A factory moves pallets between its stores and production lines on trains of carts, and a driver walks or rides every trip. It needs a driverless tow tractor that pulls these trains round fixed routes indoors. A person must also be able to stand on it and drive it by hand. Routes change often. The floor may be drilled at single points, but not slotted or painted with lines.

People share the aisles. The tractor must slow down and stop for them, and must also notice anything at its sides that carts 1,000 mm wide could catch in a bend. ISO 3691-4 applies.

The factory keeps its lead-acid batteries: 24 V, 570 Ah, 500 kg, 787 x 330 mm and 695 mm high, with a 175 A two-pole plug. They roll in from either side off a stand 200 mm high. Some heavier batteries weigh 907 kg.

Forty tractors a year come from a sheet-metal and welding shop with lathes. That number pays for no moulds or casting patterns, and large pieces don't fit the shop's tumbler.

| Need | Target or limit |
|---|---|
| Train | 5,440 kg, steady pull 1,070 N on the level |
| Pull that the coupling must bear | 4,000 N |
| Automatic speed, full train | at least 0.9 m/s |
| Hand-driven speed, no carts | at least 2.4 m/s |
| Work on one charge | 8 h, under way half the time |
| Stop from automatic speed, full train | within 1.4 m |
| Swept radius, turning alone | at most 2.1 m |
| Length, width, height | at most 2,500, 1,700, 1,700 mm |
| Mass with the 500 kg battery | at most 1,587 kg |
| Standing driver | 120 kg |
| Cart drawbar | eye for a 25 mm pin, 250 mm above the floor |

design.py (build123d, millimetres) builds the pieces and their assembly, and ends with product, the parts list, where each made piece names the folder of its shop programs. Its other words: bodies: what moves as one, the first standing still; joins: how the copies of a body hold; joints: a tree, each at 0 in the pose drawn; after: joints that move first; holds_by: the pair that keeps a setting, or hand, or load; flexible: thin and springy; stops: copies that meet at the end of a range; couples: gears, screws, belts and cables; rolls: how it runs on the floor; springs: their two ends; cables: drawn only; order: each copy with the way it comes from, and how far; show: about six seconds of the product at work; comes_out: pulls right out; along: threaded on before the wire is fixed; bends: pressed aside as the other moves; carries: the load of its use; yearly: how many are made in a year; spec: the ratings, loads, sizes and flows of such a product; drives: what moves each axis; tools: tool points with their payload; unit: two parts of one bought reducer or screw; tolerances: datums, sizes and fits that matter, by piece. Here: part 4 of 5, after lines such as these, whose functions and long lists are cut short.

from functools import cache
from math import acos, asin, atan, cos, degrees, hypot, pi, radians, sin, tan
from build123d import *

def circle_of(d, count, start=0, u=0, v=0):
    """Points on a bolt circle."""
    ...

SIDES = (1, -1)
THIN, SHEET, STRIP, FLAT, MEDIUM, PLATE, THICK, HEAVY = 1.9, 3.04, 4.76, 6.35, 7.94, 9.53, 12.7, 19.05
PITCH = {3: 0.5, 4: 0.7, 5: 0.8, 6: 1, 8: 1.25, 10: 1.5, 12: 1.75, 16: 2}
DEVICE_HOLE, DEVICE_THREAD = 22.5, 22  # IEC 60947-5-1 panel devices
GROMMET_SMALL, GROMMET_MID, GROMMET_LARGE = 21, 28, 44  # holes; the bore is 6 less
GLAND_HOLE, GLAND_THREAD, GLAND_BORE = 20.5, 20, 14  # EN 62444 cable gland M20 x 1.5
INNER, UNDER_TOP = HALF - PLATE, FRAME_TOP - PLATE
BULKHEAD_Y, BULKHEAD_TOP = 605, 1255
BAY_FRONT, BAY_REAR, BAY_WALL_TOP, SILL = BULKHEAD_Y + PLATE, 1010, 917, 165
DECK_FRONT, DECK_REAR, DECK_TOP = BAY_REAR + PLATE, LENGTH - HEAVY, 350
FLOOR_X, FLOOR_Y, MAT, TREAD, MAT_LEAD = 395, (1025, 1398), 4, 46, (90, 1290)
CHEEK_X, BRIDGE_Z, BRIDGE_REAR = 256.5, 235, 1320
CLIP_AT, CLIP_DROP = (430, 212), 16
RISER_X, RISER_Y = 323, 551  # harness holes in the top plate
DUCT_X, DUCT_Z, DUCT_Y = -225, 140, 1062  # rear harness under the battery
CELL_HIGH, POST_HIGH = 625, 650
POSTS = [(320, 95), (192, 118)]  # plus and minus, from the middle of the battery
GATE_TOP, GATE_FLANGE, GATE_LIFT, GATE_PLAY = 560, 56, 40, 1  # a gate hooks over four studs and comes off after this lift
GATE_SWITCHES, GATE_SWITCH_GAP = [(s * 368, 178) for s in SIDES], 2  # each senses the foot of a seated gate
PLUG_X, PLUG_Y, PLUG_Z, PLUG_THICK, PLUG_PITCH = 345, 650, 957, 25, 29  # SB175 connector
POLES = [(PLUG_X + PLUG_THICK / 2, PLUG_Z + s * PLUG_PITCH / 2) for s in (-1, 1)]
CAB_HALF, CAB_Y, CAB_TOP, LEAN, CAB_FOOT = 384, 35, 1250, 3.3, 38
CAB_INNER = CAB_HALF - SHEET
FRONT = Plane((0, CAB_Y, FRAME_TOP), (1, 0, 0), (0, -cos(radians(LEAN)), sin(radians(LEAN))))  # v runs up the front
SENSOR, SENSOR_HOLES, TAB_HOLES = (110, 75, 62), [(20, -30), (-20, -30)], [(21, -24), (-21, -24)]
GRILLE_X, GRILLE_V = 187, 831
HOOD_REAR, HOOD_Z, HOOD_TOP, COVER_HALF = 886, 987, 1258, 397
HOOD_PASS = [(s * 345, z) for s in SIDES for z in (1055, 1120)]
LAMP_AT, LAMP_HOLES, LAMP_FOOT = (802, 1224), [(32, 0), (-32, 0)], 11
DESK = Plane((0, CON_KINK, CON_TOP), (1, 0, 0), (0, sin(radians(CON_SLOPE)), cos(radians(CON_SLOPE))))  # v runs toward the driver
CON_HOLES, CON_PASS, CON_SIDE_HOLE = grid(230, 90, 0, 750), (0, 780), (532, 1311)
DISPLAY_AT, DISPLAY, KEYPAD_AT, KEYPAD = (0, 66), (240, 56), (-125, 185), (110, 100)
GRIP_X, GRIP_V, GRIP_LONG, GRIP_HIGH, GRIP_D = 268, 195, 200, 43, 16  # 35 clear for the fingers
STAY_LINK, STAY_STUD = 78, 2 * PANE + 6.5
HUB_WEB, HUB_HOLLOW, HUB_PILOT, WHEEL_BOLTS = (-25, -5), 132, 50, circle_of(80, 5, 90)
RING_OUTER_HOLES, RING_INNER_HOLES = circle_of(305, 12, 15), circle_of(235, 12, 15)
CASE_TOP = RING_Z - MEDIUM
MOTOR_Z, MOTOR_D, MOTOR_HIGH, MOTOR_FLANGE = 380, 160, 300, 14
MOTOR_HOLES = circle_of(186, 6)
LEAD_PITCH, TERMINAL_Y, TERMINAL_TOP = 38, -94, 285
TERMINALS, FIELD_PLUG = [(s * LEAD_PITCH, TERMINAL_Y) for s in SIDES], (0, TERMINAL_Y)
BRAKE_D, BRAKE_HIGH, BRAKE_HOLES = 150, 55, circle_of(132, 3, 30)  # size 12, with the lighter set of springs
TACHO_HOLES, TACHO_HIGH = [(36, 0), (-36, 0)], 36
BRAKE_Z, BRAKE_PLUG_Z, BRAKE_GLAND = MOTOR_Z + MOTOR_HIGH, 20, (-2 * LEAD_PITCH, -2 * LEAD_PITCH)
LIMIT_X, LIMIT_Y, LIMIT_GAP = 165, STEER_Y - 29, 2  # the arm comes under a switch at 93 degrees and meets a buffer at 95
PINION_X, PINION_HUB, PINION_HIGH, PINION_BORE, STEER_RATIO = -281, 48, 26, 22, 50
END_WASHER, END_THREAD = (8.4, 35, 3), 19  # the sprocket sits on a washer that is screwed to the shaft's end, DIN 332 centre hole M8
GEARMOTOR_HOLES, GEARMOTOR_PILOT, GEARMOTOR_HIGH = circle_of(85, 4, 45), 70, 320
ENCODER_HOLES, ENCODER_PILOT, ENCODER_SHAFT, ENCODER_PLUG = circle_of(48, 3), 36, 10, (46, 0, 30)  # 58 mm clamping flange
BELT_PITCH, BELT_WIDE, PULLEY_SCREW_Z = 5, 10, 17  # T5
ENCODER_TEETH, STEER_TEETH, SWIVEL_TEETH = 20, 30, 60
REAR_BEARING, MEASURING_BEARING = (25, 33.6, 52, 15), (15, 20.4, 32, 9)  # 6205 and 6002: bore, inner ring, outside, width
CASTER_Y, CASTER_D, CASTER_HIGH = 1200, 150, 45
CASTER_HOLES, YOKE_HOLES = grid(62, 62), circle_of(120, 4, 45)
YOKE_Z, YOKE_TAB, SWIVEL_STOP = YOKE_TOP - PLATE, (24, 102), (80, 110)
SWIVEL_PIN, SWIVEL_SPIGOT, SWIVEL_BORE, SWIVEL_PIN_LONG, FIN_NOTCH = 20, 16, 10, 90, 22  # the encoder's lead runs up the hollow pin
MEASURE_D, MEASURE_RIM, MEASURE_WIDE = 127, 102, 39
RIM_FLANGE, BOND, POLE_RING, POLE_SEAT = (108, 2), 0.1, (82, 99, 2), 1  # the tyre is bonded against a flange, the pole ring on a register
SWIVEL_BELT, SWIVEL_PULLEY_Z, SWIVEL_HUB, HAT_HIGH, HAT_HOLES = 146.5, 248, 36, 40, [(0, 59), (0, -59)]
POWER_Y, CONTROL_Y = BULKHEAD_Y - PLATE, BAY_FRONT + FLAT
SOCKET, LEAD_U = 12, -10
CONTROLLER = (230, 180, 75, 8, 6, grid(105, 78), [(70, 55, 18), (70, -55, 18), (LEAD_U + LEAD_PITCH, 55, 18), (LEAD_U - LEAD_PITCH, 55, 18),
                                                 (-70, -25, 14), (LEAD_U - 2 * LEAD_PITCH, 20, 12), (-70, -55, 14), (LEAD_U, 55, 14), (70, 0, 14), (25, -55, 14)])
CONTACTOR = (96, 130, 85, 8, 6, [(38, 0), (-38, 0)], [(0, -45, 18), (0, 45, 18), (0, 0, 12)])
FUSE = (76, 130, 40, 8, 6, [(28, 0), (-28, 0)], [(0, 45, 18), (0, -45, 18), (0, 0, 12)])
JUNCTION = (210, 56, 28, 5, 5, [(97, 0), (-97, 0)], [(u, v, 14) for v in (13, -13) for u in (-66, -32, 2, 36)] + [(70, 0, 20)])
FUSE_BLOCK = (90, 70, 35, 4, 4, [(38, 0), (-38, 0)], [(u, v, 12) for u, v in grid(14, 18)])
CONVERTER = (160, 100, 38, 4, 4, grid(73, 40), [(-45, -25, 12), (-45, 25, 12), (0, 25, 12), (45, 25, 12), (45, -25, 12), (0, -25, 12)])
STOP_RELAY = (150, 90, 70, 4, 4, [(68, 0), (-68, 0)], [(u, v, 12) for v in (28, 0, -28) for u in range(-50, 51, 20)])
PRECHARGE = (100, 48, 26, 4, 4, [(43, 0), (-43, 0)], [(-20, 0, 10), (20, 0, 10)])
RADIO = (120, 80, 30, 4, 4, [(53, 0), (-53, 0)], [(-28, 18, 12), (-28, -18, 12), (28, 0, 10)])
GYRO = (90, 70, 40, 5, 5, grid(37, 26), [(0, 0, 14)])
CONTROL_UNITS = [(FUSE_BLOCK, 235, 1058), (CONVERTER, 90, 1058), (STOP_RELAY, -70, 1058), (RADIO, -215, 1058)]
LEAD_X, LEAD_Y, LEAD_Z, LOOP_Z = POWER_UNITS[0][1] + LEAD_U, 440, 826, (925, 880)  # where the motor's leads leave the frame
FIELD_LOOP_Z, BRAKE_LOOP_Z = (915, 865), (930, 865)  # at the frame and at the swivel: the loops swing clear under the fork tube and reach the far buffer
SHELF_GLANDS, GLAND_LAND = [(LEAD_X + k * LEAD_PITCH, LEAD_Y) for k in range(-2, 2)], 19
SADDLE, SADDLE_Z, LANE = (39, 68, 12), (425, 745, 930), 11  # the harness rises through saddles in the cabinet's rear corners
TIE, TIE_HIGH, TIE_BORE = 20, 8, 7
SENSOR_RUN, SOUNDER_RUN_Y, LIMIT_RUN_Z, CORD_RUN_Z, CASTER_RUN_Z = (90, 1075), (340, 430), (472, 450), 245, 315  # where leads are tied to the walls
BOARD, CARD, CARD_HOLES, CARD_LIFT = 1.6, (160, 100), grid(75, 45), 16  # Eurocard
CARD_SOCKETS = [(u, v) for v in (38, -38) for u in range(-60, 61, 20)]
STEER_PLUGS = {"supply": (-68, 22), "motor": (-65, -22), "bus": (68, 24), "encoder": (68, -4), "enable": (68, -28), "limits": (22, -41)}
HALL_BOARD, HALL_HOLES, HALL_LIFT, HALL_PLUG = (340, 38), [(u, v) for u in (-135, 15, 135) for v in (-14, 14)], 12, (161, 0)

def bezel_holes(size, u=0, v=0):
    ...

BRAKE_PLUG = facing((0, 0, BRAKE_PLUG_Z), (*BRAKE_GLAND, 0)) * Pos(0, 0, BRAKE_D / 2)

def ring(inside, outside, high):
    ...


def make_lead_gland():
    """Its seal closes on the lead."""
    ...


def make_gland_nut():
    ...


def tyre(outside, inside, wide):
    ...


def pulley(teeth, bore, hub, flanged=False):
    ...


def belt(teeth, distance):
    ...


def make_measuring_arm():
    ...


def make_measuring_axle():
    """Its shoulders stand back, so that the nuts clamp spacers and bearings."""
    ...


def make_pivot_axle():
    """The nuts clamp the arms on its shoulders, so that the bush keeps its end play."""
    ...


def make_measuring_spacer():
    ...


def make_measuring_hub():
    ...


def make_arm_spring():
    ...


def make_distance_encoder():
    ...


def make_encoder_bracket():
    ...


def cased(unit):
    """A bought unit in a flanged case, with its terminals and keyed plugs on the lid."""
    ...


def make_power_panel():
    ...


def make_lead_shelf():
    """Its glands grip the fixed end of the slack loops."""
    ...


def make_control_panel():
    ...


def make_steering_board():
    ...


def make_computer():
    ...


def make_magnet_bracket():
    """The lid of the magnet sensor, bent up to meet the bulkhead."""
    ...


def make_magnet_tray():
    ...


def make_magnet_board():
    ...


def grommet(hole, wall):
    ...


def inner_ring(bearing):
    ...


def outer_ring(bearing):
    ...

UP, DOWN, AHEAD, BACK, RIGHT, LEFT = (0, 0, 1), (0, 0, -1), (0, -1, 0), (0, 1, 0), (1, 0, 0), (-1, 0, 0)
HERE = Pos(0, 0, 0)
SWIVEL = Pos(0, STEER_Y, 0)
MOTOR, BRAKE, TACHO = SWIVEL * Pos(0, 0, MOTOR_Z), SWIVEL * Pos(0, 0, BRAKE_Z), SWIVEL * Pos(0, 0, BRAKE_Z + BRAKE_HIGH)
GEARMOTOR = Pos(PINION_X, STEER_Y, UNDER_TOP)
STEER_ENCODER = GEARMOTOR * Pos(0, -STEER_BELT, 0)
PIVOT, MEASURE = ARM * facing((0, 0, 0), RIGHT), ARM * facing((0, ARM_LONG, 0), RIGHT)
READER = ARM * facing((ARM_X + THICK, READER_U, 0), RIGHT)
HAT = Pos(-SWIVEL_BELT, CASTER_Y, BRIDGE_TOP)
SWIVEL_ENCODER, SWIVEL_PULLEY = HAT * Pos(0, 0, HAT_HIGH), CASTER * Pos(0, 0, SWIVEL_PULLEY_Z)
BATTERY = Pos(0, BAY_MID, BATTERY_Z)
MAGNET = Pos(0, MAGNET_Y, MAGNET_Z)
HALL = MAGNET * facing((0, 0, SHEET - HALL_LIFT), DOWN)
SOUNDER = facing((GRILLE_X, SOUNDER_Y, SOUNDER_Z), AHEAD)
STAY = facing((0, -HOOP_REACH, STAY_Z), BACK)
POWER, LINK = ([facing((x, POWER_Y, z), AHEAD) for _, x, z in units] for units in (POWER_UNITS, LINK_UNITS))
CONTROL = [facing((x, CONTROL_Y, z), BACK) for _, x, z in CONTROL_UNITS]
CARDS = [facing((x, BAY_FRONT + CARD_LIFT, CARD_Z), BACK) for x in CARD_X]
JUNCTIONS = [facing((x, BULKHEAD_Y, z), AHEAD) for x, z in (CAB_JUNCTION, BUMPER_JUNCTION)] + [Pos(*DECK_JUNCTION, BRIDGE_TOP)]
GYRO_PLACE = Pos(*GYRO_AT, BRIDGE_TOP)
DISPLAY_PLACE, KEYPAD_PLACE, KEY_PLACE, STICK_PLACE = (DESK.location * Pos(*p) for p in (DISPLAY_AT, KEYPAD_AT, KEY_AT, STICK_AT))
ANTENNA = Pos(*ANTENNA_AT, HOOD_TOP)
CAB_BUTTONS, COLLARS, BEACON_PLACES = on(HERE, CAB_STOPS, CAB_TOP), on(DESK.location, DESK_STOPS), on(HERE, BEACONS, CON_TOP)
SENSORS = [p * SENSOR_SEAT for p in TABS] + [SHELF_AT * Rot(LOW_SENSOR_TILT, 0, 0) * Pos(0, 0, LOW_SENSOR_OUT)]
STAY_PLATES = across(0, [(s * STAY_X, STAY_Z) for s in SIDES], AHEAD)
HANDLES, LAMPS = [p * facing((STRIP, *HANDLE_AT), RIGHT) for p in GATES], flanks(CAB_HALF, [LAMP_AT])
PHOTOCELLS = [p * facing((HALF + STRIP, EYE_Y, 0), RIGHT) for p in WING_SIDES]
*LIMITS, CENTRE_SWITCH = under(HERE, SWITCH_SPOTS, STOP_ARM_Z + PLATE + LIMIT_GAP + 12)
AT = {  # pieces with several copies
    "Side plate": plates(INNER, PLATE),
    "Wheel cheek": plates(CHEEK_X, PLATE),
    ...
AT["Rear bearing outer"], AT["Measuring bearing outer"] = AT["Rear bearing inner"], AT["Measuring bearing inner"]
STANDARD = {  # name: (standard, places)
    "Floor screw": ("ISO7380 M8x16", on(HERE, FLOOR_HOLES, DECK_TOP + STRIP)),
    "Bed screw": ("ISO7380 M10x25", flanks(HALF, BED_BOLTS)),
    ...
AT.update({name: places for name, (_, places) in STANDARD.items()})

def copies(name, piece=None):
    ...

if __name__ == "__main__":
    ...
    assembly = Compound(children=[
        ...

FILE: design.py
        *copies("Measuring arm", make_measuring_arm()),  # Measuring arm
        PIVOT * make_pivot_axle(),  # Pivot axle-1
        MEASURE * make_measuring_axle(),  # Measuring axle-1
        *copies("Measuring spacer", make_measuring_spacer()),  # Measuring spacer
        *copies("Measuring bearing inner", inner_ring(MEASURING_BEARING)),  # Measuring bearing inner
        *copies("Measuring bearing outer", outer_ring(MEASURING_BEARING)),  # Measuring bearing outer
        MEASURE * make_measuring_hub(),  # Measuring hub-1
        MEASURE * tyre(MEASURE_D, MEASURE_RIM + BOND, MEASURE_WIDE - 2 * RIM_FLANGE[1]),  # Measuring tyre-1
        MEASURE * Pos(0, 0, MEASURE_WIDE / 2 - POLE_SEAT) * ring(*POLE_RING),  # Pole ring-1
        *copies("Arm spring", make_arm_spring()),  # Arm spring
        READER * make_distance_encoder(),  # Distance encoder-1
        SWIVEL_PULLEY * pulley(SWIVEL_TEETH, SWIVEL_PIN, SWIVEL_HUB),  # Swivel pulley-1
        SWIVEL_PULLEY * belt(SWIVEL_TEETH, SWIVEL_BELT),  # Swivel encoder belt-1
        HAT * make_encoder_bracket(),  # Encoder bracket-1
        GYRO_PLACE * cased(GYRO),  # Gyro-1
        *copies("Junction box", cased(JUNCTION)),  # Junction box
        Pos(0, BULKHEAD_Y, 0) * make_power_panel(),  # Power panel-1
        HERE * make_lead_shelf(),  # Lead shelf-1
        POWER[0] * cased(CONTROLLER),  # Traction controller-1
        *copies("Main contactor", cased(CONTACTOR)),  # Main contactor
        POWER[2] * cased(FUSE),  # Main fuse-1
        LINK[1] * cased(PRECHARGE),  # Precharge resistor-1
        Pos(0, BAY_FRONT, 0) * make_control_panel(),  # Control panel-1
        *copies("Fuse block", cased(FUSE_BLOCK)),  # Fuse block
        CONTROL[1] * cased(CONVERTER),  # Converter-1
        CONTROL[2] * cased(STOP_RELAY),  # Stop relay-1
        CONTROL[3] * cased(RADIO),  # Radio-1
        *copies("Computer", make_computer()),  # Computer
        CARDS[2] * make_steering_board(),  # Steering board-1
        MAGNET * make_magnet_bracket(),  # Magnet bracket-1
        MAGNET * make_magnet_tray(),  # Magnet tray-1
        HALL * make_magnet_board(),  # Magnet board-1
        MAGNET * Pos(*HALL_PLUG) * grommet(12, SHEET),  # Magnet grommet-1
        *copies("Power grommet", grommet(GROMMET_SMALL, PLATE)),  # Power grommet
        *copies("Harness grommet", grommet(GROMMET_MID, PLATE)),  # Harness grommet
        *copies("Hood grommet", grommet(GROMMET_LARGE, PLATE)),  # Hood grommet
        *copies("Lead gland", make_lead_gland()),  # Lead gland
        *copies("Gland nut", make_gland_nut()),  # Gland nut
        Pos(*CON_PASS, HOOD_TOP - SHEET) * grommet(GROMMET_LARGE, SHEET + THIN),  # Console grommet-1
        *copies("Floor screw"),  # Floor screw
        *copies("Bed screw"),  # Bed screw
        *copies("Block screw"),  # Block screw
        *copies("Clip screw"),  # Clip screw
        *copies("Clip nut"),  # Clip nut
        *copies("Handle screw"),  # Handle screw
        *copies("Plug screw"),  # Plug screw
        *copies("Gate switch nut"),  # Gate switch nut
        *copies("Cabinet screw"),  # Cabinet screw
        *copies("Foot clinch nut"),  # Foot clinch nut
        *copies("Brace screw"),  # Brace screw
        *copies("Hatch screw"),  # Hatch screw
        *copies("Door screw"),  # Door screw
        *copies("Tab screw"),  # Tab screw
        *copies("Front clinch nut"),  # Front clinch nut
        *copies("Door clinch nut"),  # Door clinch nut
        *copies("Sensor screw"),  # Sensor screw
        *copies("Sounder screw"),  # Sounder screw
        *copies("Sounder bracket screw"),  # Sounder bracket screw
        *copies("Sounder clinch nut"),  # Sounder clinch nut
        *copies("Lamp screw"),  # Lamp screw
        *copies("Cover screw"),  # Cover screw
        *copies("Hood clinch nut"),  # Hood clinch nut
        *copies("Console base screw"),  # Console base screw
        *copies("Console screw"),  # Console screw
        *copies("Console clinch nut"),  # Console clinch nut
        *copies("Bezel screw"),  # Bezel screw
        *copies("Grab handle screw"),  # Grab handle screw
        *copies("Hoop bracket screw"),  # Hoop bracket screw
        *copies("Hoop screw"),  # Hoop screw
        *copies("Hoop lock nut"),  # Hoop lock nut
        *copies("Hoop panel screw"),  # Hoop panel screw
        *copies("Hoop panel nut"),  # Hoop panel nut
        *copies("Stay plate screw"),  # Stay plate screw
        *copies("Stay nut"),  # Stay nut
        *copies("Wing bracket screw"),  # Wing bracket screw
        *copies("Wing screw"),  # Wing screw
        *copies("Wing lock nut"),  # Wing lock nut
        *copies("Photocell screw"),  # Photocell screw
        *copies("Wheel screw"),  # Wheel screw
        *copies("Inner ring screw"),  # Inner ring screw
        *copies("Outer ring screw"),  # Outer ring screw
        *copies("Seat screw"),  # Seat screw
        *copies("Seat dowel"),  # Seat dowel
        *copies("Motor screw"),  # Motor screw
        *copies("Stop arm screw"),  # Stop arm screw
        *copies("Brake screw"),  # Brake screw
        *copies("Traction encoder screw"),  # Traction encoder screw
        *copies("Limit switch nut"),  # Limit switch nut
        *copies("Gearmotor screw"),  # Gearmotor screw
        *copies("Motor plate washer"),  # Motor plate washer
        *copies("Motor plate screw"),  # Motor plate screw
        *copies("Steering encoder washer"),  # Steering encoder washer
        *copies("Steering encoder screw"),  # Steering encoder screw
        *copies("Sprocket set screw"),  # Sprocket set screw
        *copies("Sprocket screw"),  # Sprocket screw
        *copies("Pulley set screw"),  # Pulley set screw
        *copies("Keeper screw"),  # Keeper screw
        *copies("Hitch bolt"),  # Hitch bolt
        *copies("Swivel screw"),  # Swivel screw
        *copies("Yoke screw"),  # Yoke screw
        *copies("Anchor pin"),  # Anchor pin
        *copies("Stop pin"),  # Stop pin
        *copies("Axle nut"),  # Axle nut
        *copies("Distance encoder screw"),  # Distance encoder screw
        *copies("Swivel encoder screw"),  # Swivel encoder screw
        *copies("Encoder bracket screw"),  # Encoder bracket screw
        *copies("Junction screw"),  # Junction screw
        *copies("Gyro screw"),  # Gyro screw
        *copies("Power panel screw"),  # Power panel screw
        *copies("Power unit screw"),  # Power unit screw
        *copies("Link unit screw"),  # Link unit screw
        *copies("Lead shelf screw"),  # Lead shelf screw
        *copies("Control panel screw"),  # Control panel screw
        *copies("Control unit screw"),  # Control unit screw
        *copies("Card standoff"),  # Card standoff
        *copies("Card screw"),  # Card screw
        *copies("Magnet board standoff"),  # Magnet board standoff
        *copies("Magnet board screw"),  # Magnet board screw
        *copies("Tray screw"),  # Tray screw
        *copies("Magnet bracket screw"),  # Magnet bracket screw
    ])


# ================================================================ product
def each(*names):
    """The copies of these pieces; a name with a number stands for that copy alone."""
    return [copy for name in names for copy in ([name] if name[-1].isdigit() else [f"{name}-{k + 1}" for k in range(len(AT.get(name, [HERE])))])]


def some(name, *numbers):
    return [f"{name}-{k}" for k in numbers]


def point(place, x=0, y=0, z=0):
    return [round(v, 3) for v in (place * Pos(x, y, z)).position]


def heading(place):
    return [round(v, 4) + 0 for v in place.z_axis.direction]


def put(way, travel, *names):
    return [{"put": each(*names), "from": list(way), "travel": travel}]


def fit(name, *numbers, travel=70, sign=1):
    """Steps that bring copies in along their own axes, one step for each direction."""
    ways = {}
    for k in numbers or range(1, len(AT[name]) + 1):
        ways.setdefault(tuple(sign * v + 0 for v in heading(AT[name][k - 1])), []).append(f"{name}-{k}")
    return [step for way, names in ways.items() for step in put(way, travel, *names)]


def aside(name, first, steps, way, travel):
    """A group that is built on the bench and then goes in as one."""
    return [{"group": name, "steps": [{"put": each(*first)}, *steps]}, {"put": ["@" + name], "from": list(way), "travel": travel}]


def wound(name):
    return [{"put": each(name), "in_place": "wound"}]  # the chain is closed by a connecting link; belts slip on while their encoders are loose


def made(names, material, finish):
    return {name: {"folder": name.lower().replace(" ", "_"), "material": material, "finish": finish} for name in names}


def bought(what, finish, grams, material=None, threads=()):
    return {"bought": what, "finish": finish, "grams": grams, **({"material": material} if material else {}), **({"threads": list(threads)} if threads else {})}


def lock(name):
    """Screws come with a locking patch: nylon where they touch plastic, adhesive elsewhere, none under a lock nut."""
    if not name.endswith(("screw", "bolt")) or name in ("Hoop screw", "Hoop panel screw", "Wing screw"):
        return ""
    return " with nylon patch" if name in ("Plug screw", "Tray screw", "Sensor screw", "Sounder screw", "Lamp screw", "Bezel screw", "Grab handle screw", "Photocell screw") else " with thread lock"


def thread(d, start, end, male=False, pitch=None):
    return {"male": male, "d": d, "pitch": pitch or PITCH[d], "from": list(start), "to": list(end)}


def tapped(d, points, start, end):
    return [thread(d, (u, v, start), (u, v, end)) for u, v in points]


def barrel(deep):
    return [thread(DEVICE_THREAD, (0, 0, 0), (0, 0, 8 - deep), True, 1.5)]


def pulley_thread(bore, hub):
    return [thread(4, (hub / 2, 0, PULLEY_SCREW_Z), (bore / 2, 0, PULLEY_SCREW_Z))]


def seats(wide, bearing, bore):
    return [{"at": [bore / 2, 0, s * (wide - bearing[3]) / 2], "size": "JS7"} for s in SIDES]


def joined(how, first, *others):
    return [[a, b, how] for a in each(first) for b in each(*others)]


def paired(how, first, second):
    """Each copy of the first piece with the copies of the second that belong to it."""
    a, b = each(first), each(second)
    return [[a[k * len(a) // len(b)], name, how] for k, name in enumerate(b)]


def hinge(name, carrier, place, axis, **more):
    return {"name": name, "type": "hinge", "on": carrier, "moves": name, "at": point(place), "axis": list(axis), **more}


def cable(d, finish, *corners, bodies=("frame",), changes=(), bend=5):
    """A cable along straight runs, with bends of so many diameters; at each corner number in changes it passes to the next body."""
    spots = [Vector(*c) for c in corners]
    runs = [b - a for a, b in zip(spots, spots[1:])]
    through = [(0, spots[0], runs[0])]
    for k, (before, after) in enumerate(zip(runs, runs[1:]), 1):
        reach = min(bend * d * tan(radians(before.get_angle(after) / 2)), before.length * (0.9 if k == 1 else 0.48), after.length * (0.9 if k == len(runs) - 1 else 0.48))
        through += [(k, spots[k] - before.normalized() * reach, before), (k, spots[k] + after.normalized() * reach, after)]
    through.append((len(runs), spots[-1], runs[-1]))
    return {"d": d, "finish": finish, "through": [[bodies[sum(k >= c for c in changes)], [round(v, 2) for v in p], [round(v, 3) for v in way.normalized()]] for k, p, way in through]}


def lead(place, x, y, z, out, way=1):
    """The end of a cable at a socket, and a corner out in front of it."""
    return [point(place, x, y, z), point(place, x, y, z + way * out)]


def socket(unit, place, number, out):
    u, v, _ = unit[6][number]
    return lead(place, u, v, unit[2] + SOCKET, out)


def in_hood(place, u, v, z, lane):
    """The same for the control panel, whose leads turn at a distance lane behind the bulkhead."""
    end = point(place, u, v, z)
    return [end, [end[0], BAY_FRONT + lane, end[2]]]


def control(index, number, lane):
    unit = CONTROL_UNITS[index][0]
    return in_hood(CONTROL[index], *unit[6][number][:2], unit[2] + SOCKET, lane)


def computer(index, number, lane):
    return in_hood(CARDS[index], *CARD_SOCKETS[number], BOARD + SOCKET, lane)


def steering(plug, lane, aside=0):
    u, v = STEER_PLUGS[plug]
    return in_hood(CARDS[2], u + aside, v, BOARD, lane)


def to_hood(side, slot, y, end):
    """Through one of the twelve places in a side's two hood grommets to a socket."""
    x, z = [p for u, v in HOOD_PASS if u * side > 0 for p in circle_of(23, 6, 0, u, v)][slot]
    return [(x, y, z), (x, end[1][1], z), *end[::-1]]


def lane_of(side, number):
    """One of the twelve places in a side's saddles."""
    return side * (RISER_X + LANE * (number % 3 - 1)), RISER_Y + LANE * (number // 3 - 0.5)


def rise(side, number, z, slot, end):
    """From height z up through the saddles and into the hood."""
    x, y = lane_of(side, number)
    return [(x, y, z), (x, y, SADDLE_Z[-1] + 35), *to_hood(side, slot, y, end)]

def join_rise(side, number, x, z, slot, end):
    """The same for a lead that comes to the saddles sideways, from x."""
    return [(x, lane_of(side, number)[1], z), *rise(side, number, z, slot, end)]


def from_console(start, slot, end):
    """Down through the console's grommet to a socket."""
    x, y = (circle_of(29, 9, 0, *CON_PASS) + circle_of(9, 3, 0, *CON_PASS))[slot]
    return cable(5, GREY, *start, (x, y, HOOD_TOP + 28), (x, y, HOOD_TOP - 45 - 5 * slot), *end[::-1])


def below(place, deep, u=0):
    """From a device's terminals down to the console's floor."""
    end, way = Vector(point(place, u, 0, -deep)), place.z_axis.direction
    return [list(end), list(end - way * ((end.Z - HOOD_TOP - 28) / way.Z))]


def port(box, number, out=50):
    return socket(JUNCTION, JUNCTIONS[box], number, out)[::-1]


STEEL, DARK, WHITE, ZINC = "mild steel S235", "#252c34 paint", "#e2e0e8 paint", "zinc steel"
BLACK, GREY, RED, YELLOW = "black rubber", "grey plastic", "#b01c1c plastic", "#e8b820 plastic"
GEARBOX = "upright helical and spiral-bevel drive gearbox 18:1, with tapered roller bearings and seal"
TRACTION = "separately excited DC traction motor 24 V 1.86 kW, with suppression"
GEARMOTOR_NAME = "DC steering motor 24 V 250 W with planetary gearbox 50:1 and suppression"
BRAKE_NAME = "spring-applied brake 24 V 23 N m with hand release"
RING_NAME = "sealed four-point ball slewing ring bearing 210 x 330 x 40"
BATTERY_NAME = "lead-acid traction battery 24 V 570 Ah"
PLUG_NAME = "SB175 two-pole battery connector 175 A, mated pair"
BEACON_NAME = "LED beacon 70 mm 24 V 3 W"
ENCODER_NAME = "multi-turn absolute shaft encoder 58 mm 24 V"
SWIVEL_NAME = "kingpinless castor swivel bearing 150 mm"
FUSES, SUPPLY, RELAY, MODEM = range(4)
VEHICLE, NAVIGATION = range(2)
LEAD_OUT, SIGNAL_X = POWER_Y - CONTROLLER[2] - SOCKET - LEAD_Y, SHELF_GLANDS[0][0]  # the brake's and the encoder's leads share a gland
GEARBOX_PARTS = ["Gearbox case", "Gearbox wheel shaft", "Gearbox lay shaft", "Wheel shaft bearing", "Lay shaft bearing", "Wheel shaft seal"]
MOTOR_PARTS = ["Traction motor stator", "Traction motor rotor", "Motor lower bearing", "Motor upper bearing"]
NORMAL, DESK_UP = heading(FRONT.location), heading(DESK.location)
INWARD = [-v for v in NORMAL]


def rear_wheel(k, out):
    """Steps that build a rear wheel on its pin and lift it in with its block."""
    inward, a, b = [-v for v in out], 2 * k - 1, 2 * k
    return [*aside(f"rear wheel {k}", [f"Rear hub-{k}"], [
        *put(out, 120, f"Rear tyre-{k}"), *put(out, 30, f"Rear bearing inner-{a}", f"Rear bearing outer-{a}"), *put(inward, 165, f"Rear pin-{k}"), *put(inward, 130, f"Rear spacer-{k}"),
        *put(inward, 60, f"Rear bearing inner-{b}", f"Rear bearing outer-{b}"), *put(out, 40, f"Rear collar-{a}"), *put(inward, 40, f"Rear collar-{b}"), *put(out, 30, f"Axle block-{k}")], DOWN, 320),
        *fit("Block screw", a, b), *put(DOWN, 50, f"Pin keeper-{k}")]


def battery_gate(k):
    """Steps that build a gate, offer it up to its studs and let it down."""
    a, b = 2 * k - 1, 2 * k
    return [{"group": f"gate {k}", "steps": [{"put": [f"Battery gate-{k}"]}, *fit("Gate pad", a, b, travel=20), *fit("Gate handle", k, travel=30), *fit("Handle screw", a, b)]},
            {"put": [f"@gate {k}"], "path": [[0, 0, GATE_LIFT], [SIDES[k - 1] * (GATE_FLANGE + 20), 0, 0]]}]


# Supply. Rails:
#   24 V battery, 100 A running, 275 A for the 3 s of a start: plug (it bears 280 A), slow 175 A fuse, two main contactors in series, traction controller, motor; 50 mm2.
#   24 V steering, 13 A running, 26 A peak: from the controller's link, behind the contactors, by a 30 A fuse to the steering board and motor; 4 mm2.
#   24 V auxiliary, 20 A: plus from the fuse holder's tap and minus from the controller's B- to the hood's fuse block, 4 mm2;
#     a 10 A branch to the stop relay, for the contactors' coils, the precharge and the controller's key input; a 10 A branch to the converter.
#   24 V logic, 6 A, isolated: converter, switched by the key; both computers, stop relay and radio.
#   Sensors, lamps and controls are fed by the unit that reads them; the magnet board takes 5 V, 0.1 A.
# Traction motor's armature and field and its encoder: traction controller, by extra-flexible slack loops over the swivel.
# Brake coil: from the controller's brake output through two contacts of the stop relay, then by a slack loop.
# Steering motor, its encoder and both limit switches: steering board, on the navigation computer's RS-485 bus. A limit bars only further travel its own way.
#   The navigation computer holds the steering angle against the gyro, and has the tractor stopped if they differ, as with a broken chain.
# Stop relay's inputs: cabinet stop buttons and both zones of the obstacle sensors (cabinet junction box); cord switches
#   (bumper junction box); console stop buttons, reset button, key's mode, joystick's enabling switch, deck mat and straight-ahead switch;
#   the controller's standstill output; the vehicle computer's watchdog and distance pulses.
#   In automatic mode the mat must be free; in manual mode it must be trodden and the joystick held.
#   Nothing watches the rear, so the relay gives the controller its reverse input only in manual mode.
# Ramped stop (stop zone, mat, enabling switch, gate switches): the relay takes away the controller's run input, the motor brakes at 0.5 m/s2 and the steering stays powered.
#   The brake closes at standstill; the relay's timer makes it an emergency stop after 2.5 s (manual: 6 s) of motion, and the watchdog at once if the measuring wheel shows no ramp.
# Emergency stop (stop buttons, cord switches, watchdog): the relay opens the brake coil's circuit, both contactors (their mirror contacts are watched)
#   and the enables of controller and steering board. A reset first charges controller and steering board through 10 ohms for 0.5 s.
# The relay sets the controller's speed range by wire. Automatic: 1.02 m/s, but 0.5 m/s after each start and from each sighting in the slow zone until 4.5 m further on,
#   so that what has dropped under the fans is met at creep speed. Manual: 1.02 m/s (0.11 g at full lock), and 2.66 m/s only forward and while the straight-ahead switch sees the stop arm.
#   The steering board turns no further than keeps v2 x sin(angle) / 0.94 m under 1.5 m/s2 (11 degrees at 2.66 m/s), half of the 0.29 g that lifts a wheel with the driver aboard.
# Gyro, distance and swivel encoders: deck junction box, navigation computer. Magnet board: navigation computer.
# Sounder, beacons, turn lamps, display, keypad, start button and joystick: vehicle computer.
CABLES = [
    cable(14, RED, *lead(BATTERY, *POSTS[0], POST_HIGH, 90), (370, 970, 965), (430, 950, 975), (435, 880, 962), (POLES[0][0], PLUG_Y + 175, POLES[0][1]), (POLES[0][0], PLUG_Y + 132, POLES[0][1])),
    cable(14, BLACK, *lead(BATTERY, *POSTS[1], POST_HIGH, 150), (415, 985, 1005), (435, 880, 978), (POLES[1][0], PLUG_Y + 175, POLES[1][1]), (POLES[1][0], PLUG_Y + 132, POLES[1][1])),
    cable(14, RED, (POLES[0][0], PLUG_Y, POLES[0][1]), (POLES[0][0], 483.5, POLES[0][1]), *socket(FUSE, POWER[2], 0, 60)[::-1]),
    cable(14, BLACK, (POLES[1][0], PLUG_Y, POLES[1][1]), (POLES[1][0], 425, POLES[1][1]), (POLES[1][0] - 20, 425, 655), *socket(CONTROLLER, POWER[0], 1, 83)[::-1]),
    cable(14, RED, *socket(FUSE, POWER[2], 1, 95), *socket(CONTACTOR, POWER[3], 0, 50)[::-1]),
    cable(14, RED, *socket(CONTACTOR, POWER[3], 1, 50), *socket(CONTACTOR, POWER[1], 0, 50)[::-1]),
    cable(14, RED, *socket(CONTACTOR, POWER[1], 1, 55), *socket(CONTROLLER, POWER[0], 0, 65)[::-1]),
    *[cable(d, finish, *socket(CONTROLLER, POWER[0], k, LEAD_OUT), (LEAD_X + end[0], LEAD_Y, loop[0]), *lead(MOTOR, *end, TERMINAL_TOP, loop[1] - MOTOR_Z - TERMINAL_TOP)[::-1],
            bodies=("frame", "swivel"), changes=[3], bend=3.5)
      for d, finish, k, end, loop in ((14, RED, 2, TERMINALS[0], LOOP_Z), (14, BLACK, 3, TERMINALS[1], LOOP_Z), (9, BLACK, 7, FIELD_PLUG, FIELD_LOOP_Z))],
    cable(6, GREY, point(BRAKE * BRAKE_PLUG, 0, 0, SOCKET), point(BRAKE, *BRAKE_GLAND, BRAKE_PLUG_Z), point(SWIVEL, *BRAKE_GLAND, BRAKE_LOOP_Z[1]), (SIGNAL_X, LEAD_Y - 3.3, BRAKE_LOOP_Z[0]),
          (SIGNAL_X, LEAD_Y - 3.3, 785), (lane_of(-1, 2)[0], LEAD_Y - 3.3, 785), *rise(-1, 2, 785, 7, control(RELAY, 11, 135)), bodies=("swivel", "frame"), changes=[3], bend=4),
    cable(6, GREY, *socket(CONTROLLER, POWER[0], 5, LEAD_OUT - 3.3), (SIGNAL_X, LEAD_Y + 3.3, 905), *lead(TACHO, 0, 0, TACHO_HIGH + SOCKET, 70)[::-1], bodies=("frame", "swivel"), changes=[3], bend=4),
    cable(7, GREY, *socket(CONTROLLER, POWER[0], 4, 35), (-220, 473.5, 685), *join_rise(-1, 0, -220, 685, 6, control(RELAY, 10, 150))),
    cable(6, GREY, *socket(CONTROLLER, POWER[0], 6, 35), (-220, 473.5, 655), *join_rise(-1, 3, -220, 655, 11, computer(VEHICLE, 7, 225))),
    cable(9, BLACK, *socket(FUSE, POWER[2], 2, 45), (lane_of(1, 0)[0], 498.5, 775), *rise(1, 0, 830, 8, control(FUSES, 0, 115))),
    cable(9, BLACK, *socket(CONTROLLER, POWER[0], 8, 35), (88, 473.5, 710), (88, 556.5, 770), *join_rise(1, 3, 88, 855, 3, control(FUSES, 3, 90))),
    cable(5, GREY, *socket(CONTACTOR, POWER[1], 2, 25), (lane_of(1, 2)[0], 473.5, 745), *rise(1, 2, 800, 5, control(RELAY, 13, 205))),
    cable(5, GREY, *socket(CONTACTOR, POWER[3], 2, 25), (230, 473.5, 565), *join_rise(1, 6, 230, 565, 4, control(RELAY, 12, 190))),
    cable(5, GREY, *socket(PRECHARGE, LINK[1], 0, 30), (-210, 527.5, 580), *join_rise(-1, 9, -210, 580, 5, control(RELAY, 17, 110))),
    cable(5, GREY, *socket(PRECHARGE, LINK[1], 1, 35), *socket(FUSE_BLOCK, LINK[0], 2, 26)[::-1]),
    cable(9, BLACK, *socket(CONTROLLER, POWER[0], 9, 45), *socket(FUSE_BLOCK, LINK[0], 0, 85)[::-1]),
    cable(9, BLACK, *socket(FUSE_BLOCK, LINK[0], 3, 50), (-230, 498.5, 542), *join_rise(-1, 6, -230, 542, 0, steering("supply", 175))),
    cable(9, BLACK, *lead(GEARMOTOR, 0, 0, GEARMOTOR_HIGH + SOCKET, 60), (-365, 470, 760), (-365, lane_of(-1, 5)[1], 790), *rise(-1, 5, 860, 10, steering("motor", 120))),
    cable(6, GREY, point(STEER_ENCODER, *ENCODER_PLUG), point(STEER_ENCODER, 85, *ENCODER_PLUG[1:]), (PINION_X + 85, 190, 820), (-365, 450, 820), (-365, lane_of(-1, 8)[1], 835), *rise(-1, 8, 885, 2, steering("encoder", 95))),
    *[cable(5, GREY, *lead(p, 0, 0, -48, 40, -1), (s * LIMIT_X, BULKHEAD_Y - TIE_HIGH, z), (-250, BULKHEAD_Y - TIE_HIGH, z), *join_rise(-1, lane, -285, z, slot, steering("limits", out, 3 * s)))
      for p, s, z, lane, slot, out in zip(LIMITS, SIDES, LIMIT_RUN_Z, (10, 7), (1, 3), (60, 72))],
    cable(5, GREY, *lead(CENTRE_SWITCH, 0, 0, -48, 35, -1), *[(x, BULKHEAD_Y - TIE_HIGH, LIMIT_RUN_Z[1]) for x in (150, 250)], *join_rise(1, 7, 285, LIMIT_RUN_Z[1], 0, control(RELAY, 15, 245))),
    *[cable(5, GREY, *lead(p, 0, 0, -48, 60, -1), *port(0, k, 130)) for p, k in zip(CAB_BUTTONS, (3, 0))],
    *[cable(5, GREY, *lead(p, 0, SENSOR[1] / 2, -SENSOR[2] - SOCKET, 120, -1), *port(0, k, 150)) for p, k in zip(SENSORS, (7, 4))],
    cable(5, GREY, *lead(SENSORS[2], 0, SENSOR[1] / 2, -SENSOR[2] - SOCKET, 30, -1), (60, 135, 490), (130, SENSOR_RUN[0], 490), (CAB_INNER - TIE_HIGH, SENSOR_RUN[0], 490), (CAB_INNER - TIE_HIGH, *SENSOR_RUN),
          (CAB_INNER - TIE_HIGH, 385, SENSOR_RUN[1]), *port(0, 6, 180)),
    cable(5, GREY, *lead(SOUNDER, 0, 0, -SOCKET, 90, -1), (GRILLE_X, 290, CAB_TOP - SHEET - TIE_HIGH), (GRILLE_X, 480, CAB_TOP - SHEET - TIE_HIGH), *to_hood(1, 7, 530, computer(VEHICLE, 9, 105))),
    cable(9, BLACK, *port(0, 8, 45)[::-1], *to_hood(1, 9, 520, control(RELAY, 0, 150))),
    *[cable(5, GREY, *lead(p, 0, 0, -78 - SOCKET, 40, -1), (s * (INNER - TIE_HIGH), 200, CORD_RUN_Z), (s * (INNER - TIE_HIGH), 505, CORD_RUN_Z), *port(1, k, 60)) for p, s, k in zip(STAY_PLATES, SIDES, (3, 0))],
    *[cable(5, GREY, *lead(p, 0, 0, -20, 35, -1), (s * (INNER - 25), 200, CLIP_AT[1] - CLIP_DROP), (s * (INNER - 5), 380, CLIP_AT[1] - CLIP_DROP), (s * (INNER - 5), 530, CLIP_AT[1] - CLIP_DROP), *port(1, k, 35))
      for p, s, k in zip(PHOTOCELLS, SIDES, (7, 4))],
    *[cable(5, GREY, *lead(p, 0, 0, -48, 43, -1), *port(1, k, 47.5)) for p, k in zip(AT["Gate switch"], (6, 5))],
    cable(9, BLACK, *port(1, 8, 45)[::-1], (RISER_X, 520, 285), *rise(1, 1, 335, 11, control(RELAY, 6, 170))),
    cable(5, GREY, *lead(HALL, HALL_PLUG[0], 0, 0, 80, -1), *rise(1, 4, 160, 10, computer(NAVIGATION, 7, 132))),
    cable(5, GREY, *socket(GYRO, GYRO_PLACE, 0, 24), *port(2, 3, 36)),
    cable(5, GREY, point(SWIVEL_ENCODER, *ENCODER_PLUG), point(SWIVEL_ENCODER, 80, *ENCODER_PLUG[1:]), *port(2, 0, 30)),
    cable(5, GREY, *lead(READER, 0, 0, 24, 25), (102, CASTER_Y, YOKE_Z - 16), (0, CASTER_Y, YOKE_Z - 16), (0, CASTER_Y, CASTER_RUN_Z), (0, 1325, CASTER_RUN_Z),  # it twists in the pin and in this loop
          (CHEEK_X - TIE_HIGH, 1325, CASTER_RUN_Z), (CHEEK_X - TIE_HIGH, 1130, CASTER_RUN_Z), *port(2, 2, 45), bodies=("measuring arm", "measuring swivel", "frame"), changes=[3, 4], bend=3.2),
    cable(9, BLACK, *port(2, 8, 42)[::-1], (DUCT_X, DUCT_Y + 3, 326), (DUCT_X, DUCT_Y + 3, DUCT_Z - 3), *join_rise(-1, 1, DUCT_X, DUCT_Z - 3, 8, computer(NAVIGATION, 13, 205)), bend=3.2),
    cable(5, GREY, point(HERE, *MAT_LEAD, DECK_TOP + STRIP - 14), (*MAT_LEAD, 322), (20, 1125, 330), (DUCT_X + 75, DUCT_Y - 15, 310), (DUCT_X, DUCT_Y - 5, 300), (DUCT_X, DUCT_Y - 5, DUCT_Z + 5),
          *join_rise(-1, 4, DUCT_X, DUCT_Z + 5, 4, control(RELAY, 16, 125))),
    cable(7, BLACK, *control(FUSES, 1, 105), *control(SUPPLY, 0, 105)[::-1]),
    cable(7, BLACK, *control(FUSES, 2, 135), *control(RELAY, 7, 135)[::-1]),
    cable(5, GREY, *control(RELAY, 9, 215), *steering("enable", 215)[::-1]),
    cable(5, GREY, *control(SUPPLY, 1, 85), *computer(VEHICLE, 13, 85)[::-1]),
    cable(5, GREY, *control(SUPPLY, 2, 85), *computer(NAVIGATION, 9, 85)[::-1]),
    cable(5, GREY, *control(SUPPLY, 3, 120), *control(RELAY, 14, 120)[::-1]),
    cable(5, GREY, *control(SUPPLY, 4, 230), *control(MODEM, 1, 230)[::-1]),
    cable(5, GREY, *control(RELAY, 8, 190), *computer(VEHICLE, 12, 190)[::-1]),
    cable(5, GREY, *computer(VEHICLE, 11, 70), *computer(NAVIGATION, 0, 70)[::-1]),
    cable(5, GREY, *computer(NAVIGATION, 6, 70), *steering("bus", 70)[::-1]),
    cable(5, GREY, *computer(VEHICLE, 10, 240), *control(MODEM, 0, 240)[::-1]),
    cable(5, BLACK, *control(MODEM, 2, 160), *lead(ANTENNA, 0, 0, -24, 40, -1)[::-1]),
    *[cable(5, GREY, *lead(p, 0, 0, -SOCKET, 35, -1), *[(s * x, y, LAMP_AT[1]) for x, y in ((337, 760), (CAB_INNER - 5, 705), (CAB_INNER - 5, 622), (330, 622), (330, BAY_FRONT + 95))], *computer(VEHICLE, k, 95)[::-1], bend=3.5)
      for p, s, k in zip(LAMPS, SIDES, (0, 8))],
    from_console(below(BEACON_PLACES[0], 26), 8, computer(VEHICLE, 1, 80)),
    from_console(below(BEACON_PLACES[1], 26), 6, computer(VEHICLE, 2, 110)),
    from_console(below(AT["Stop button"][2], 48), 9, control(RELAY, 1, 125)),
    from_console(below(AT["Stop button"][3], 48), 11, control(RELAY, 2, 115)),
    from_console(below(AT["Push button"][0], 40), 4, control(RELAY, 5, 118)),
    from_console(below(AT["Push button"][1], 40), 5, computer(VEHICLE, 5, 70)),
    from_console(below(DISPLAY_PLACE, 36), 7, computer(VEHICLE, 3, 60)),
    from_console(below(KEYPAD_PLACE, 22), 1, computer(VEHICLE, 4, 85)),
    from_console(below(KEY_PLACE, 40, 3), 3, control(RELAY, 4, 180)),
    from_console(below(KEY_PLACE, 40, -3), 0, control(SUPPLY, 5, 160)),
    from_console(below(STICK_PLACE, 22, 3), 2, computer(VEHICLE, 6, 70)),
    from_console(below(STICK_PLACE, 22, -3), 10, control(RELAY, 3, 160)),
    *[cable(2, "steel", point(STAY, 0, 0, STAY_LINK), point(p, 0, 0, FLAT + 8)) for p in STAY_PLATES],  # bumper stays
]

product = {
    "name": "Tugger AGV, compact 24 V driverless tow tractor",
    "yearly": 40,
    "pieces": {
        **made(["Front plate", "Side plate", "Top plate", "Bay wall", "Rear plate", "Wheel cheek", "Bridge", "Swivel stop", "Steering stop", "Deck plate", "Floor plate",
                "Backrest post", "Backrest rail", "Backrest panel", "Battery guide", "Gate stud", "Bed end", "Bed rail", "Battery gate", "Plug bracket", "Hood shell", "Hood floor", "Hood lug", "Hood cover",
                "Hoop bracket", "Hoop strip", "Stay plate", "Wing bracket", "Wing strip", "Axle block", "Hitch plate", "Hitch jaw", "Yoke disc", "Yoke fin"], STEEL, DARK),
        "Limit tab": {**made(["Limit tab"], STEEL, DARK)["Limit tab"], "threads": [thread(12, (LIMIT_X, LIMIT_Y, -PLATE / 2), (LIMIT_X, LIMIT_Y, PLATE / 2), pitch=1)]},
        "Centre tab": {**made(["Centre tab"], STEEL, DARK)["Centre tab"], "threads": [thread(12, (0, 0, 0), (0, 0, PLATE), pitch=1)]},
        "Bulkhead": {**made(["Bulkhead"], STEEL, DARK)["Bulkhead"], "threads": [thread(12, (x, 0, z), (x, PLATE, z), pitch=1) for x, z in GATE_SWITCHES]},
        **made(["Console base", "Console cover", "Console side"], "steel DC01", DARK),
        **made(["Cabinet skin", "Right cabinet side", "Left cabinet side", "Hatch", "Hatch shelf", "Side door", "Sensor bracket", "Sounder bracket"], "steel DC01", WHITE),
        **made(["Fork tube", "Cabinet lug"], STEEL, WHITE),
        **made(["Ring seat", "Stop arm", "Motor plate", "Pin keeper", "Measuring arm"], STEEL, ZINC),
        **made(["Encoder bracket", "Lead holder", "Lead shelf", "Bed shim"], "steel DC01", ZINC),
        **made(["Chain wheel", "Steering sprocket"], "steel C45", "blackened steel"),
        **made(["Rear pin", "Hitch pin", "Pivot axle", "Measuring axle"], "alloy steel 42CrMo4", ZINC),
        **made(["Rear spacer", "Rear collar", "Measuring spacer", "Swivel pin"], "free-cutting steel 11SMnPb30", ZINC),
        **made(["Drive hub", "Rear hub"], "cast iron", "dark grey paint"),
        **made(["Pivot bush"], "phosphor bronze", "bronze"),
        **made(["Arm spring"], "spring steel", "blackened steel"),
        **made(["Measuring hub", "Power panel", "Control panel"], "aluminium 6061-T6", "aluminium"),
        **made(["Magnet bracket"], "aluminium 5052-H32", "aluminium"),
        **made(["Magnet tray"], "acetal (POM)", "black plastic"),
        **made(["Hoop", "Hoop panel", "Wing"], "PC", "clear"),
        **made(["Steering board", "Magnet board"], "FR4", "green plastic"),
        **{name: {"bought": designation + lock(name), "finish": "blackened steel" if name == "Hoop panel screw" else ZINC} for name, (designation, _) in STANDARD.items()},
        "Stop pin": bought("hardened dowel pin ISO 8734 8 x 100", "steel", 39),
        "Deck mat": bought("presence-sensing safety mat 24 V, diamond tread", "#59606c plastic", 1700, "rubber NBR"),
        "Battery roller": bought("heavy-duty conveyor roller 60 x 300, 17 mm axle", ZINC, 2100),
        "Gate handle": bought("chest handle 125 mm", "#3a4048 paint", 300),  # its bail swings up
        "Gate pad": bought("self-adhesive rubber buffer strip 40 x 200 x 12", BLACK, 110, "rubber NBR"),
        **{name: bought("inductive safety switch M12x1 24 V, range 4 mm", "chrome", 30, threads=[thread(12, (0, 0, 6), (0, 0, -38), True, 1)]) for name in ("Gate switch", "Straight-ahead switch")},
        "Hitch cotter": {**bought("spring cotter DIN 11024, 4 mm wire, for a 25 mm pin", ZINC, 20, "spring steel"), "flexible": True},
        "Battery tray": bought(BATTERY_NAME, "#2b3036 paint", 62000),
        "Battery cells": bought(BATTERY_NAME, "black plastic", 438000),
        "Truck plug": bought(PLUG_NAME, "#a8b0b8 plastic", 170),
        "Battery plug": bought(PLUG_NAME, "#a8b0b8 plastic", 170),
        "Obstacle sensor": bought("wide-area infrared obstacle sensor 24 V 2 W, flat fan 80 x 10 degrees in sectors, each with a slow and a stop range to 5 m", "black plastic", 250, threads=[thread(4, (x, 0, z), (x, 10, z)) for x, z in SENSOR_HOLES]),
        "Sounder": bought("warning sounder 24 V 2 W", "black plastic", 150),
        "Stop button": bought("emergency stop button 22 mm, two break contacts", RED, 70, threads=barrel(48)),
        "Stop collar": bought("guard collar for a 22 mm stop button", YELLOW, 20),
        "Push button": bought("push button 22 mm, one make contact", "chrome", 45, threads=barrel(40)),
        "Device nut": bought("lock nut M22x1.5", "black plastic", 4, threads=[thread(DEVICE_THREAD, (0, 0, 0), (0, 0, 7), pitch=1.5)]),
        "Antenna": bought("panel-mount radio antenna", "black plastic", 60, threads=barrel(24)),
        "Turn lamp": bought("amber LED turn lamp 24 V 1 W", "#c8875a plastic", 60),
        "Console washer": bought("shoulder washer 6.4 x 36 x 2.5, shoulder 14 x 3", "blackened steel", 22),
        "Display": bought("vacuum fluorescent display 2 x 40, 24 V 4 W", "black plastic", 350, threads=tapped(4, bezel_holes(DISPLAY), 0, 7)),
        "Keypad": bought("sealed keypad, 16 keys", "grey plastic", 200, threads=tapped(4, bezel_holes(KEYPAD), 0, 7)),
        "Key switch": bought("key switch 22 mm, off, manual and automatic", "chrome", 80, threads=barrel(40)),
        "Joystick": bought("two-axis Hall joystick with an enabling switch in its palm knob", "black plastic", 160, threads=barrel(22)),
        "Beacon base": bought(BEACON_NAME, "black plastic", 130, threads=barrel(26)),
        "Beacon lens": bought(BEACON_NAME, "#d42418 plastic", 80),
        "Beacon cap": bought(BEACON_NAME, "black plastic", 30),
        "Grab handle": bought("bow handle 200 mm", "black plastic", 130, threads=tapped(6, [(0, s * GRIP_LONG / 2) for s in SIDES], 0, 13)),
        "Hoop tape": bought("self-adhesive hazard film 64 mm", YELLOW, 12, "PVC"),
        "Wing tape": bought("self-adhesive hazard film 76 mm", YELLOW, 9, "PVC"),
        "Cord switch": bought("slack-cord safety switch 24 V, M16 nose, opens under 5 N", "#3a4048 paint", 220, threads=[thread(16, (0, 0, 0), (0, 0, FLAT), True, 1.5)]),
        "Stay tensioner": bought("cord tensioner with M6 stud and nylon patch", ZINC, 45, threads=[thread(6, (0, 0, 0), (0, 0, -STAY_STUD), True)]),
        "Wing reflector": bought("self-adhesive prismatic reflector 20 x 30 on a wedge foot", "clear", 9, "PMMA"),
        "Wing photocell": bought("retro-reflective safety photocell 24 V 1 W, two channels with adjustable optics", "#4a1c22 plastic", 180),
        "Cable clip": bought("P-clip 7 mm", ZINC, 6),
        "Cable tie": bought("cable tie on a self-adhesive base 20 x 20", "black plastic", 2, "PA6"),
        "Harness saddle": bought("self-adhesive harness saddle 35 x 63", "black plastic", 12, "PA6"),
        "Gearbox case": bought(GEARBOX, "#3d4f66 paint", 29000, "cast iron", tapped(10, RING_INNER_HOLES, CASE_TOP, CASE_TOP - 18) + tapped(8, MOTOR_HOLES, MOTOR_Z, MOTOR_Z - 22)),
        "Gearbox wheel shaft": bought(GEARBOX, "steel", 5500, threads=tapped(12, WHEEL_BOLTS, HUB_WEB[1], HUB_WEB[1] + 16)),
        "Gearbox lay shaft": bought(GEARBOX, "steel", 2300),
        "Gearbox pinion": bought(GEARBOX, "steel", 160),
        "Wheel shaft bearing": bought(GEARBOX, "steel", 420),
        "Lay shaft bearing": bought(GEARBOX, "steel", 125),
        "Wheel shaft seal": bought(GEARBOX, "black plastic", 30),
        "Traction motor stator": bought(TRACTION, "#1c1c1e paint", 18000, threads=tapped(6, BRAKE_HOLES, MOTOR_HIGH, MOTOR_HIGH - 14)),
        "Traction motor rotor": bought(TRACTION, "copper", 11000),
        "Motor lower bearing": bought(TRACTION, "steel", 200),
        "Motor upper bearing": bought(TRACTION, "steel", 130),
        "Motor key": bought("parallel key DIN 6885 B 6 x 6 x 14", "steel", 4),
        "Brake body": bought(BRAKE_NAME, ZINC, 4900, threads=tapped(4, TACHO_HOLES, BRAKE_HIGH, BRAKE_HIGH - 10)),
        "Brake disc": bought(BRAKE_NAME, "dark grey plastic", 400),
        "Traction encoder": bought("hollow-shaft incremental encoder 24 V", "aluminium", 200),
        "Drive tyre": bought("polyurethane press-on tyre 254 x 102 x 165.1, on its steel band", "#30302e plastic", 5500),
        "Rear tyre": bought("polyurethane press-on tyre 178 x 102 x 127, on its steel band", "#30302e plastic", 2700),
        "Measuring tyre": bought("polyurethane tyre 127 x 35 x 102, for bonding", "#b8662a plastic", 190),
        "Slewing ring outer": bought(RING_NAME, "steel", 6900, threads=tapped(12, RING_OUTER_HOLES, 0, -26)),
        "Slewing ring inner": bought(RING_NAME, "steel", 6300),
        "Steering buffer": bought("rubber buffer 30 x 15 with M8 stud", BLACK, 28, threads=[thread(8, (0, 0, 0), (0, 0, -9), True)]),
        "Limit switch": bought("inductive limit switch M12x1 24 V, range 4 mm", "chrome", 30, threads=[thread(12, (0, 0, 6), (0, 0, -38), True, 1)]),
        "Steering gearmotor case": bought(GEARMOTOR_NAME, "#1c1c1e paint", 6500, threads=tapped(8, GEARMOTOR_HOLES, 0, 16)),
        "Steering gearmotor shaft": bought(GEARMOTOR_NAME, "steel", 2200, threads=tapped(8, [(0, 0)], CASE_TOP - UNDER_TOP, CASE_TOP - UNDER_TOP + END_THREAD)),
        "Steering motor rotor": bought(GEARMOTOR_NAME, "copper", 2300),
        "Sprocket key": bought("parallel key DIN 6885 B 6 x 6 x 22", "steel", 6),
        "Sprocket washer": bought("fender washer 8.4 x 35 x 3", ZINC, 21),
        "Steering chain": bought("roller chain ANSI 50, 84 links", "blackened steel", 1350),
        "Steering pulley": bought("timing pulley T5, 30 teeth", "aluminium", 65, threads=pulley_thread(PINION_BORE, 38)),
        "Swivel pulley": bought("timing pulley T5, 60 teeth", "aluminium", 210, threads=pulley_thread(SWIVEL_PIN, SWIVEL_HUB)),
        "Encoder pulley": bought("flanged timing pulley T5, 20 teeth", "aluminium", 35, threads=pulley_thread(ENCODER_SHAFT, 24)),
        "Steering encoder belt": bought("toothed belt T5 x 350, 10 wide", BLACK, 8),
        "Swivel encoder belt": bought("toothed belt T5 x 500, 10 wide", BLACK, 12),
        "Angle encoder": bought(ENCODER_NAME, "#2a5caa paint", 280, threads=tapped(4, ENCODER_HOLES, 0, 9)),
        "Encoder shaft": bought(ENCODER_NAME, "steel", 45),
        "Rear bearing inner": {"bought": "BEARING 6205"},
        "Rear bearing outer": {"bought": "BEARING 6205"},
        "Measuring bearing inner": {"bought": "BEARING 6002"},
        "Measuring bearing outer": {"bought": "BEARING 6002"},
        "Swivel race": bought(SWIVEL_NAME, ZINC, 3200, threads=tapped(8, CASTER_HOLES, 0, -12)),
        "Swivel table": bought(SWIVEL_NAME, ZINC, 2400, threads=tapped(8, YOKE_HOLES, -CASTER_HIGH, 12 - CASTER_HIGH)),
        "Pole ring": bought("magnetic pole ring 99 x 82, 56 poles of 5 mm", "#4a3a30 plastic", 18),
        "Distance encoder": bought("magnetic encoder read head 24 V", "#2a5caa paint", 70),
        "Gyro": bought("solid-state rate gyro 24 V 2 W", "aluminium", 350),
        "Junction box": bought("M12 junction box, eight ports", YELLOW, 350),
        "Traction controller": bought("DC traction controller 24 V 275 A with field and brake outputs", "black plastic", 3900),
        "Main contactor": bought("main contactor 24 V 250 A with mirror contact", "dark grey plastic", 1300),
        "Main fuse": bought("slow fuse 175 A in a holder with a fused 20 A tap", "dark grey plastic", 350),
        "Precharge resistor": bought("aluminium-housed precharge resistor 10 ohm 100 W", "aluminium", 130),
        "Fuse block": bought("blade fuse block 24 V, two ways of 30 A and a minus bar", "black plastic", 150),
        "Converter": bought("isolated DC converter 24 V to 24 V 150 W with remote on/off", "aluminium", 700),
        "Stop relay": bought("configurable two-channel safety relay unit 24 V with timers, 6 A force-guided contacts", YELLOW, 700),
        "Radio": bought("radio modem 24 V 5 W", "grey plastic", 300),
        "Computer": bought("single-board computer 24 V 10 W, Eurocard", "green plastic", 260),
        "Magnet grommet": bought("grommet 6 mm", BLACK, 1, "rubber EPDM"),
        "Power grommet": bought("grommet 15 mm", BLACK, 4, "rubber EPDM"),
        "Harness grommet": bought("grommet 22 mm", BLACK, 6, "rubber EPDM"),
        "Hood grommet": bought("grommet 38 mm", BLACK, 9, "rubber EPDM"),
        "Lead gland": bought("cable gland M20x1.5 with inserts for one lead of 6 to 14 mm, or two of 6", "black plastic", 12, threads=[thread(GLAND_THREAD, (0, 0, 0), (0, 0, -10), True, 1.5)]),
        "Gland nut": bought("gland lock nut M20x1.5", "black plastic", 2, threads=[thread(GLAND_THREAD, (0, 0, 0), (0, 0, 5), pitch=1.5)]),
        "Hood gasket": bought("self-adhesive closed-cell foam tape 3 mm thick", BLACK, 10, "foam"),
        "Console grommet": bought("grommet 38 mm for thin sheet", BLACK, 7, "rubber EPDM"),
    },
    "bodies": {
        "frame": ["Front plate-1"],
        "swivel": each("Gearbox case", "Wheel shaft bearing", "Lay shaft bearing", "Wheel shaft seal", "Traction motor stator", "Motor lower bearing", "Motor upper bearing", "Brake body", "Traction encoder",
                       "Slewing ring inner", "Chain wheel", "Stop arm", "Inner ring screw", "Motor screw", "Stop arm screw", "Brake screw", "Traction encoder screw",
                       "Lead holder", *some("Lead gland", 1, 2, 3, 4), *some("Gland nut", 1, 2, 3, 4)),
        "drive wheel": each("Gearbox wheel shaft", "Drive hub", "Drive tyre", "Wheel screw"),
        "lay shaft": each("Gearbox lay shaft"),
        "traction rotor": each("Traction motor rotor", "Motor key", "Gearbox pinion", "Brake disc"),
        "steering shaft": each("Steering gearmotor shaft", "Sprocket key", "Steering sprocket", "Sprocket washer", "Sprocket screw", "Sprocket set screw", "Steering pulley", "Pulley set screw-1"),
        "steering rotor": each("Steering motor rotor"),
        "steering encoder": ["Encoder shaft-1", "Encoder pulley-1", "Pulley set screw-2"],
        "right wheel": ["Rear hub-1", "Rear tyre-1", *some("Rear bearing outer", 1, 2)],
        "left wheel": ["Rear hub-2", "Rear tyre-2", *some("Rear bearing outer", 3, 4)],
        "measuring swivel": each("Swivel table", "Yoke disc", "Yoke fin", "Yoke screw", "Swivel pin", "Anchor pin", "Pivot bush", "Arm spring", "Swivel pulley", "Pulley set screw-4"),
        "measuring arm": each("Measuring arm", "Pivot axle", "Measuring axle", "Measuring spacer", "Measuring bearing inner", "Axle nut", "Stop pin", "Distance encoder", "Distance encoder screw"),
        "measuring wheel": each("Measuring hub", "Measuring tyre", "Measuring bearing outer", "Pole ring"),
        "swivel encoder": ["Encoder shaft-2", "Encoder pulley-2", "Pulley set screw-3"],
        "hitch pin": ["Hitch pin-1"],
        "hitch cotter": ["Hitch cotter-1"],
    },
    "joins": [
        # MIG fillet welds
        *joined("weld", "Side plate", "Front plate", "Top plate", "Bulkhead", "Bay wall", "Rear plate", "Deck plate"),
        *joined("weld", "Top plate", "Front plate", "Bulkhead", "Steering stop"),
        *paired("weld", "Steering stop", "Limit tab"),
        *joined("weld", "Wheel cheek", "Bay wall", "Rear plate", "Bridge", "Deck plate"),
        *joined("weld", "Bridge", "Bay wall", "Swivel stop"),
        *joined("weld", "Deck plate", "Bay wall", "Rear plate", "Backrest post"),
        *joined("weld", "Backrest post", "Backrest rail", "Backrest panel"),

        *joined("weld", "Backrest rail", "Backrest panel"),
        *joined("weld", "Bulkhead", *some("Battery guide", 1, 2), *each("Gate stud")[:4], "Hood shell", "Hood floor", "Centre tab"),
        *joined("weld", "Bay wall", *some("Battery guide", 3, 4), *each("Gate stud")[4:]),
        *joined("weld", "Hood shell", "Hood floor", "Hood lug"),
        *joined("weld", "Hood floor", "Plug bracket"),
        *joined("weld", "Bed end", "Bed rail"),
        *joined("weld", "Hitch plate", "Hitch jaw"),
        *joined("weld", "Yoke disc", "Yoke fin"),
        # TIG welds, ground flush where they show; the shelf is spot welded
        *joined("weld", "Right cabinet side", "Cabinet skin", "Fork tube", "Cabinet lug-1"),
        *joined("weld", "Left cabinet side", "Cabinet skin", "Fork tube", "Cabinet lug-2"),
        *joined("weld", "Cabinet skin", "Cabinet lug"),
        *joined("weld", "Console cover", "Console side"),
        *joined("weld", "Hatch", "Hatch shelf"),
        # Nuts and standoffs are self-clinching: the sheet flows into their grooves
        *joined("press", "Cabinet skin", "Front clinch nut"),
        *joined("press", "Right cabinet side", *each("Door clinch nut")[:8], *each("Foot clinch nut")[:3]),
        *joined("press", "Left cabinet side", *each("Door clinch nut")[8:], *each("Foot clinch nut")[3:]),
        *joined("press", "Sounder bracket", "Sounder clinch nut"),
        *joined("press", "Hood shell", "Hood clinch nut"),
        *joined("press", "Console base", "Console clinch nut"),
        *joined("press", "Control panel", "Card standoff"),
        *joined("press", "Magnet bracket", "Magnet board standoff"),
        # Interference fits
        *paired("press", "Drive hub", "Drive tyre"),
        *paired("press", "Rear hub", "Rear tyre"),
        *paired("press", "Rear hub", "Rear bearing outer"),
        *joined("press", "Measuring hub", "Measuring bearing outer"),
        *joined("press", "Ring seat", "Seat dowel"),
        *joined("press", "Traction motor rotor", "Gearbox pinion", "Brake disc"),  # keys carry the torque; the brake's disc slides on a splined hub
        *joined("press", "Yoke disc", "Swivel pin"),
        *joined("press", "Yoke fin", "Pivot bush", "Anchor pin"),
        *joined("press", "Measuring arm", "Stop pin"),
        # Adhesive
        *joined("glue", "Measuring hub", "Measuring tyre", "Pole ring"),  # the rim is blasted and primed for the tyre
        *paired("glue", "Battery gate", "Gate pad"),
        *joined("glue", "Right cabinet side", *some("Cable tie", 1, 2, 3, 4)),
        *joined("glue", "Cabinet skin", *some("Cable tie", 5, 6)),
        *joined("glue", "Bulkhead", *some("Cable tie", 7, 8, 9, 15), "Harness saddle"),
        *joined("glue", "Side plate-1", *some("Cable tie", 10, 11)),
        *joined("glue", "Side plate-2", *some("Cable tie", 12, 13)),
        *joined("glue", "Wheel cheek-1", "Cable tie-14"),
        *joined("glue", "Hood cover", "Hood gasket"),
        *joined("glue", "Floor plate", "Deck mat"),
        *joined("glue", "Hoop panel", "Hoop tape"),
        *paired("glue", "Wing", "Wing tape"),
        *paired("glue", "Wing", "Wing reflector"),
        # The rollers turn on their axles: with the plug pulled and a gate unhooked, the battery rolls out to that side
        *joined("rests", "Battery roller", "Bed rail"),
        *joined("rests", "Battery tray", "Battery roller"),
        *paired("rests", "Battery gate", "Side plate"),
    ],
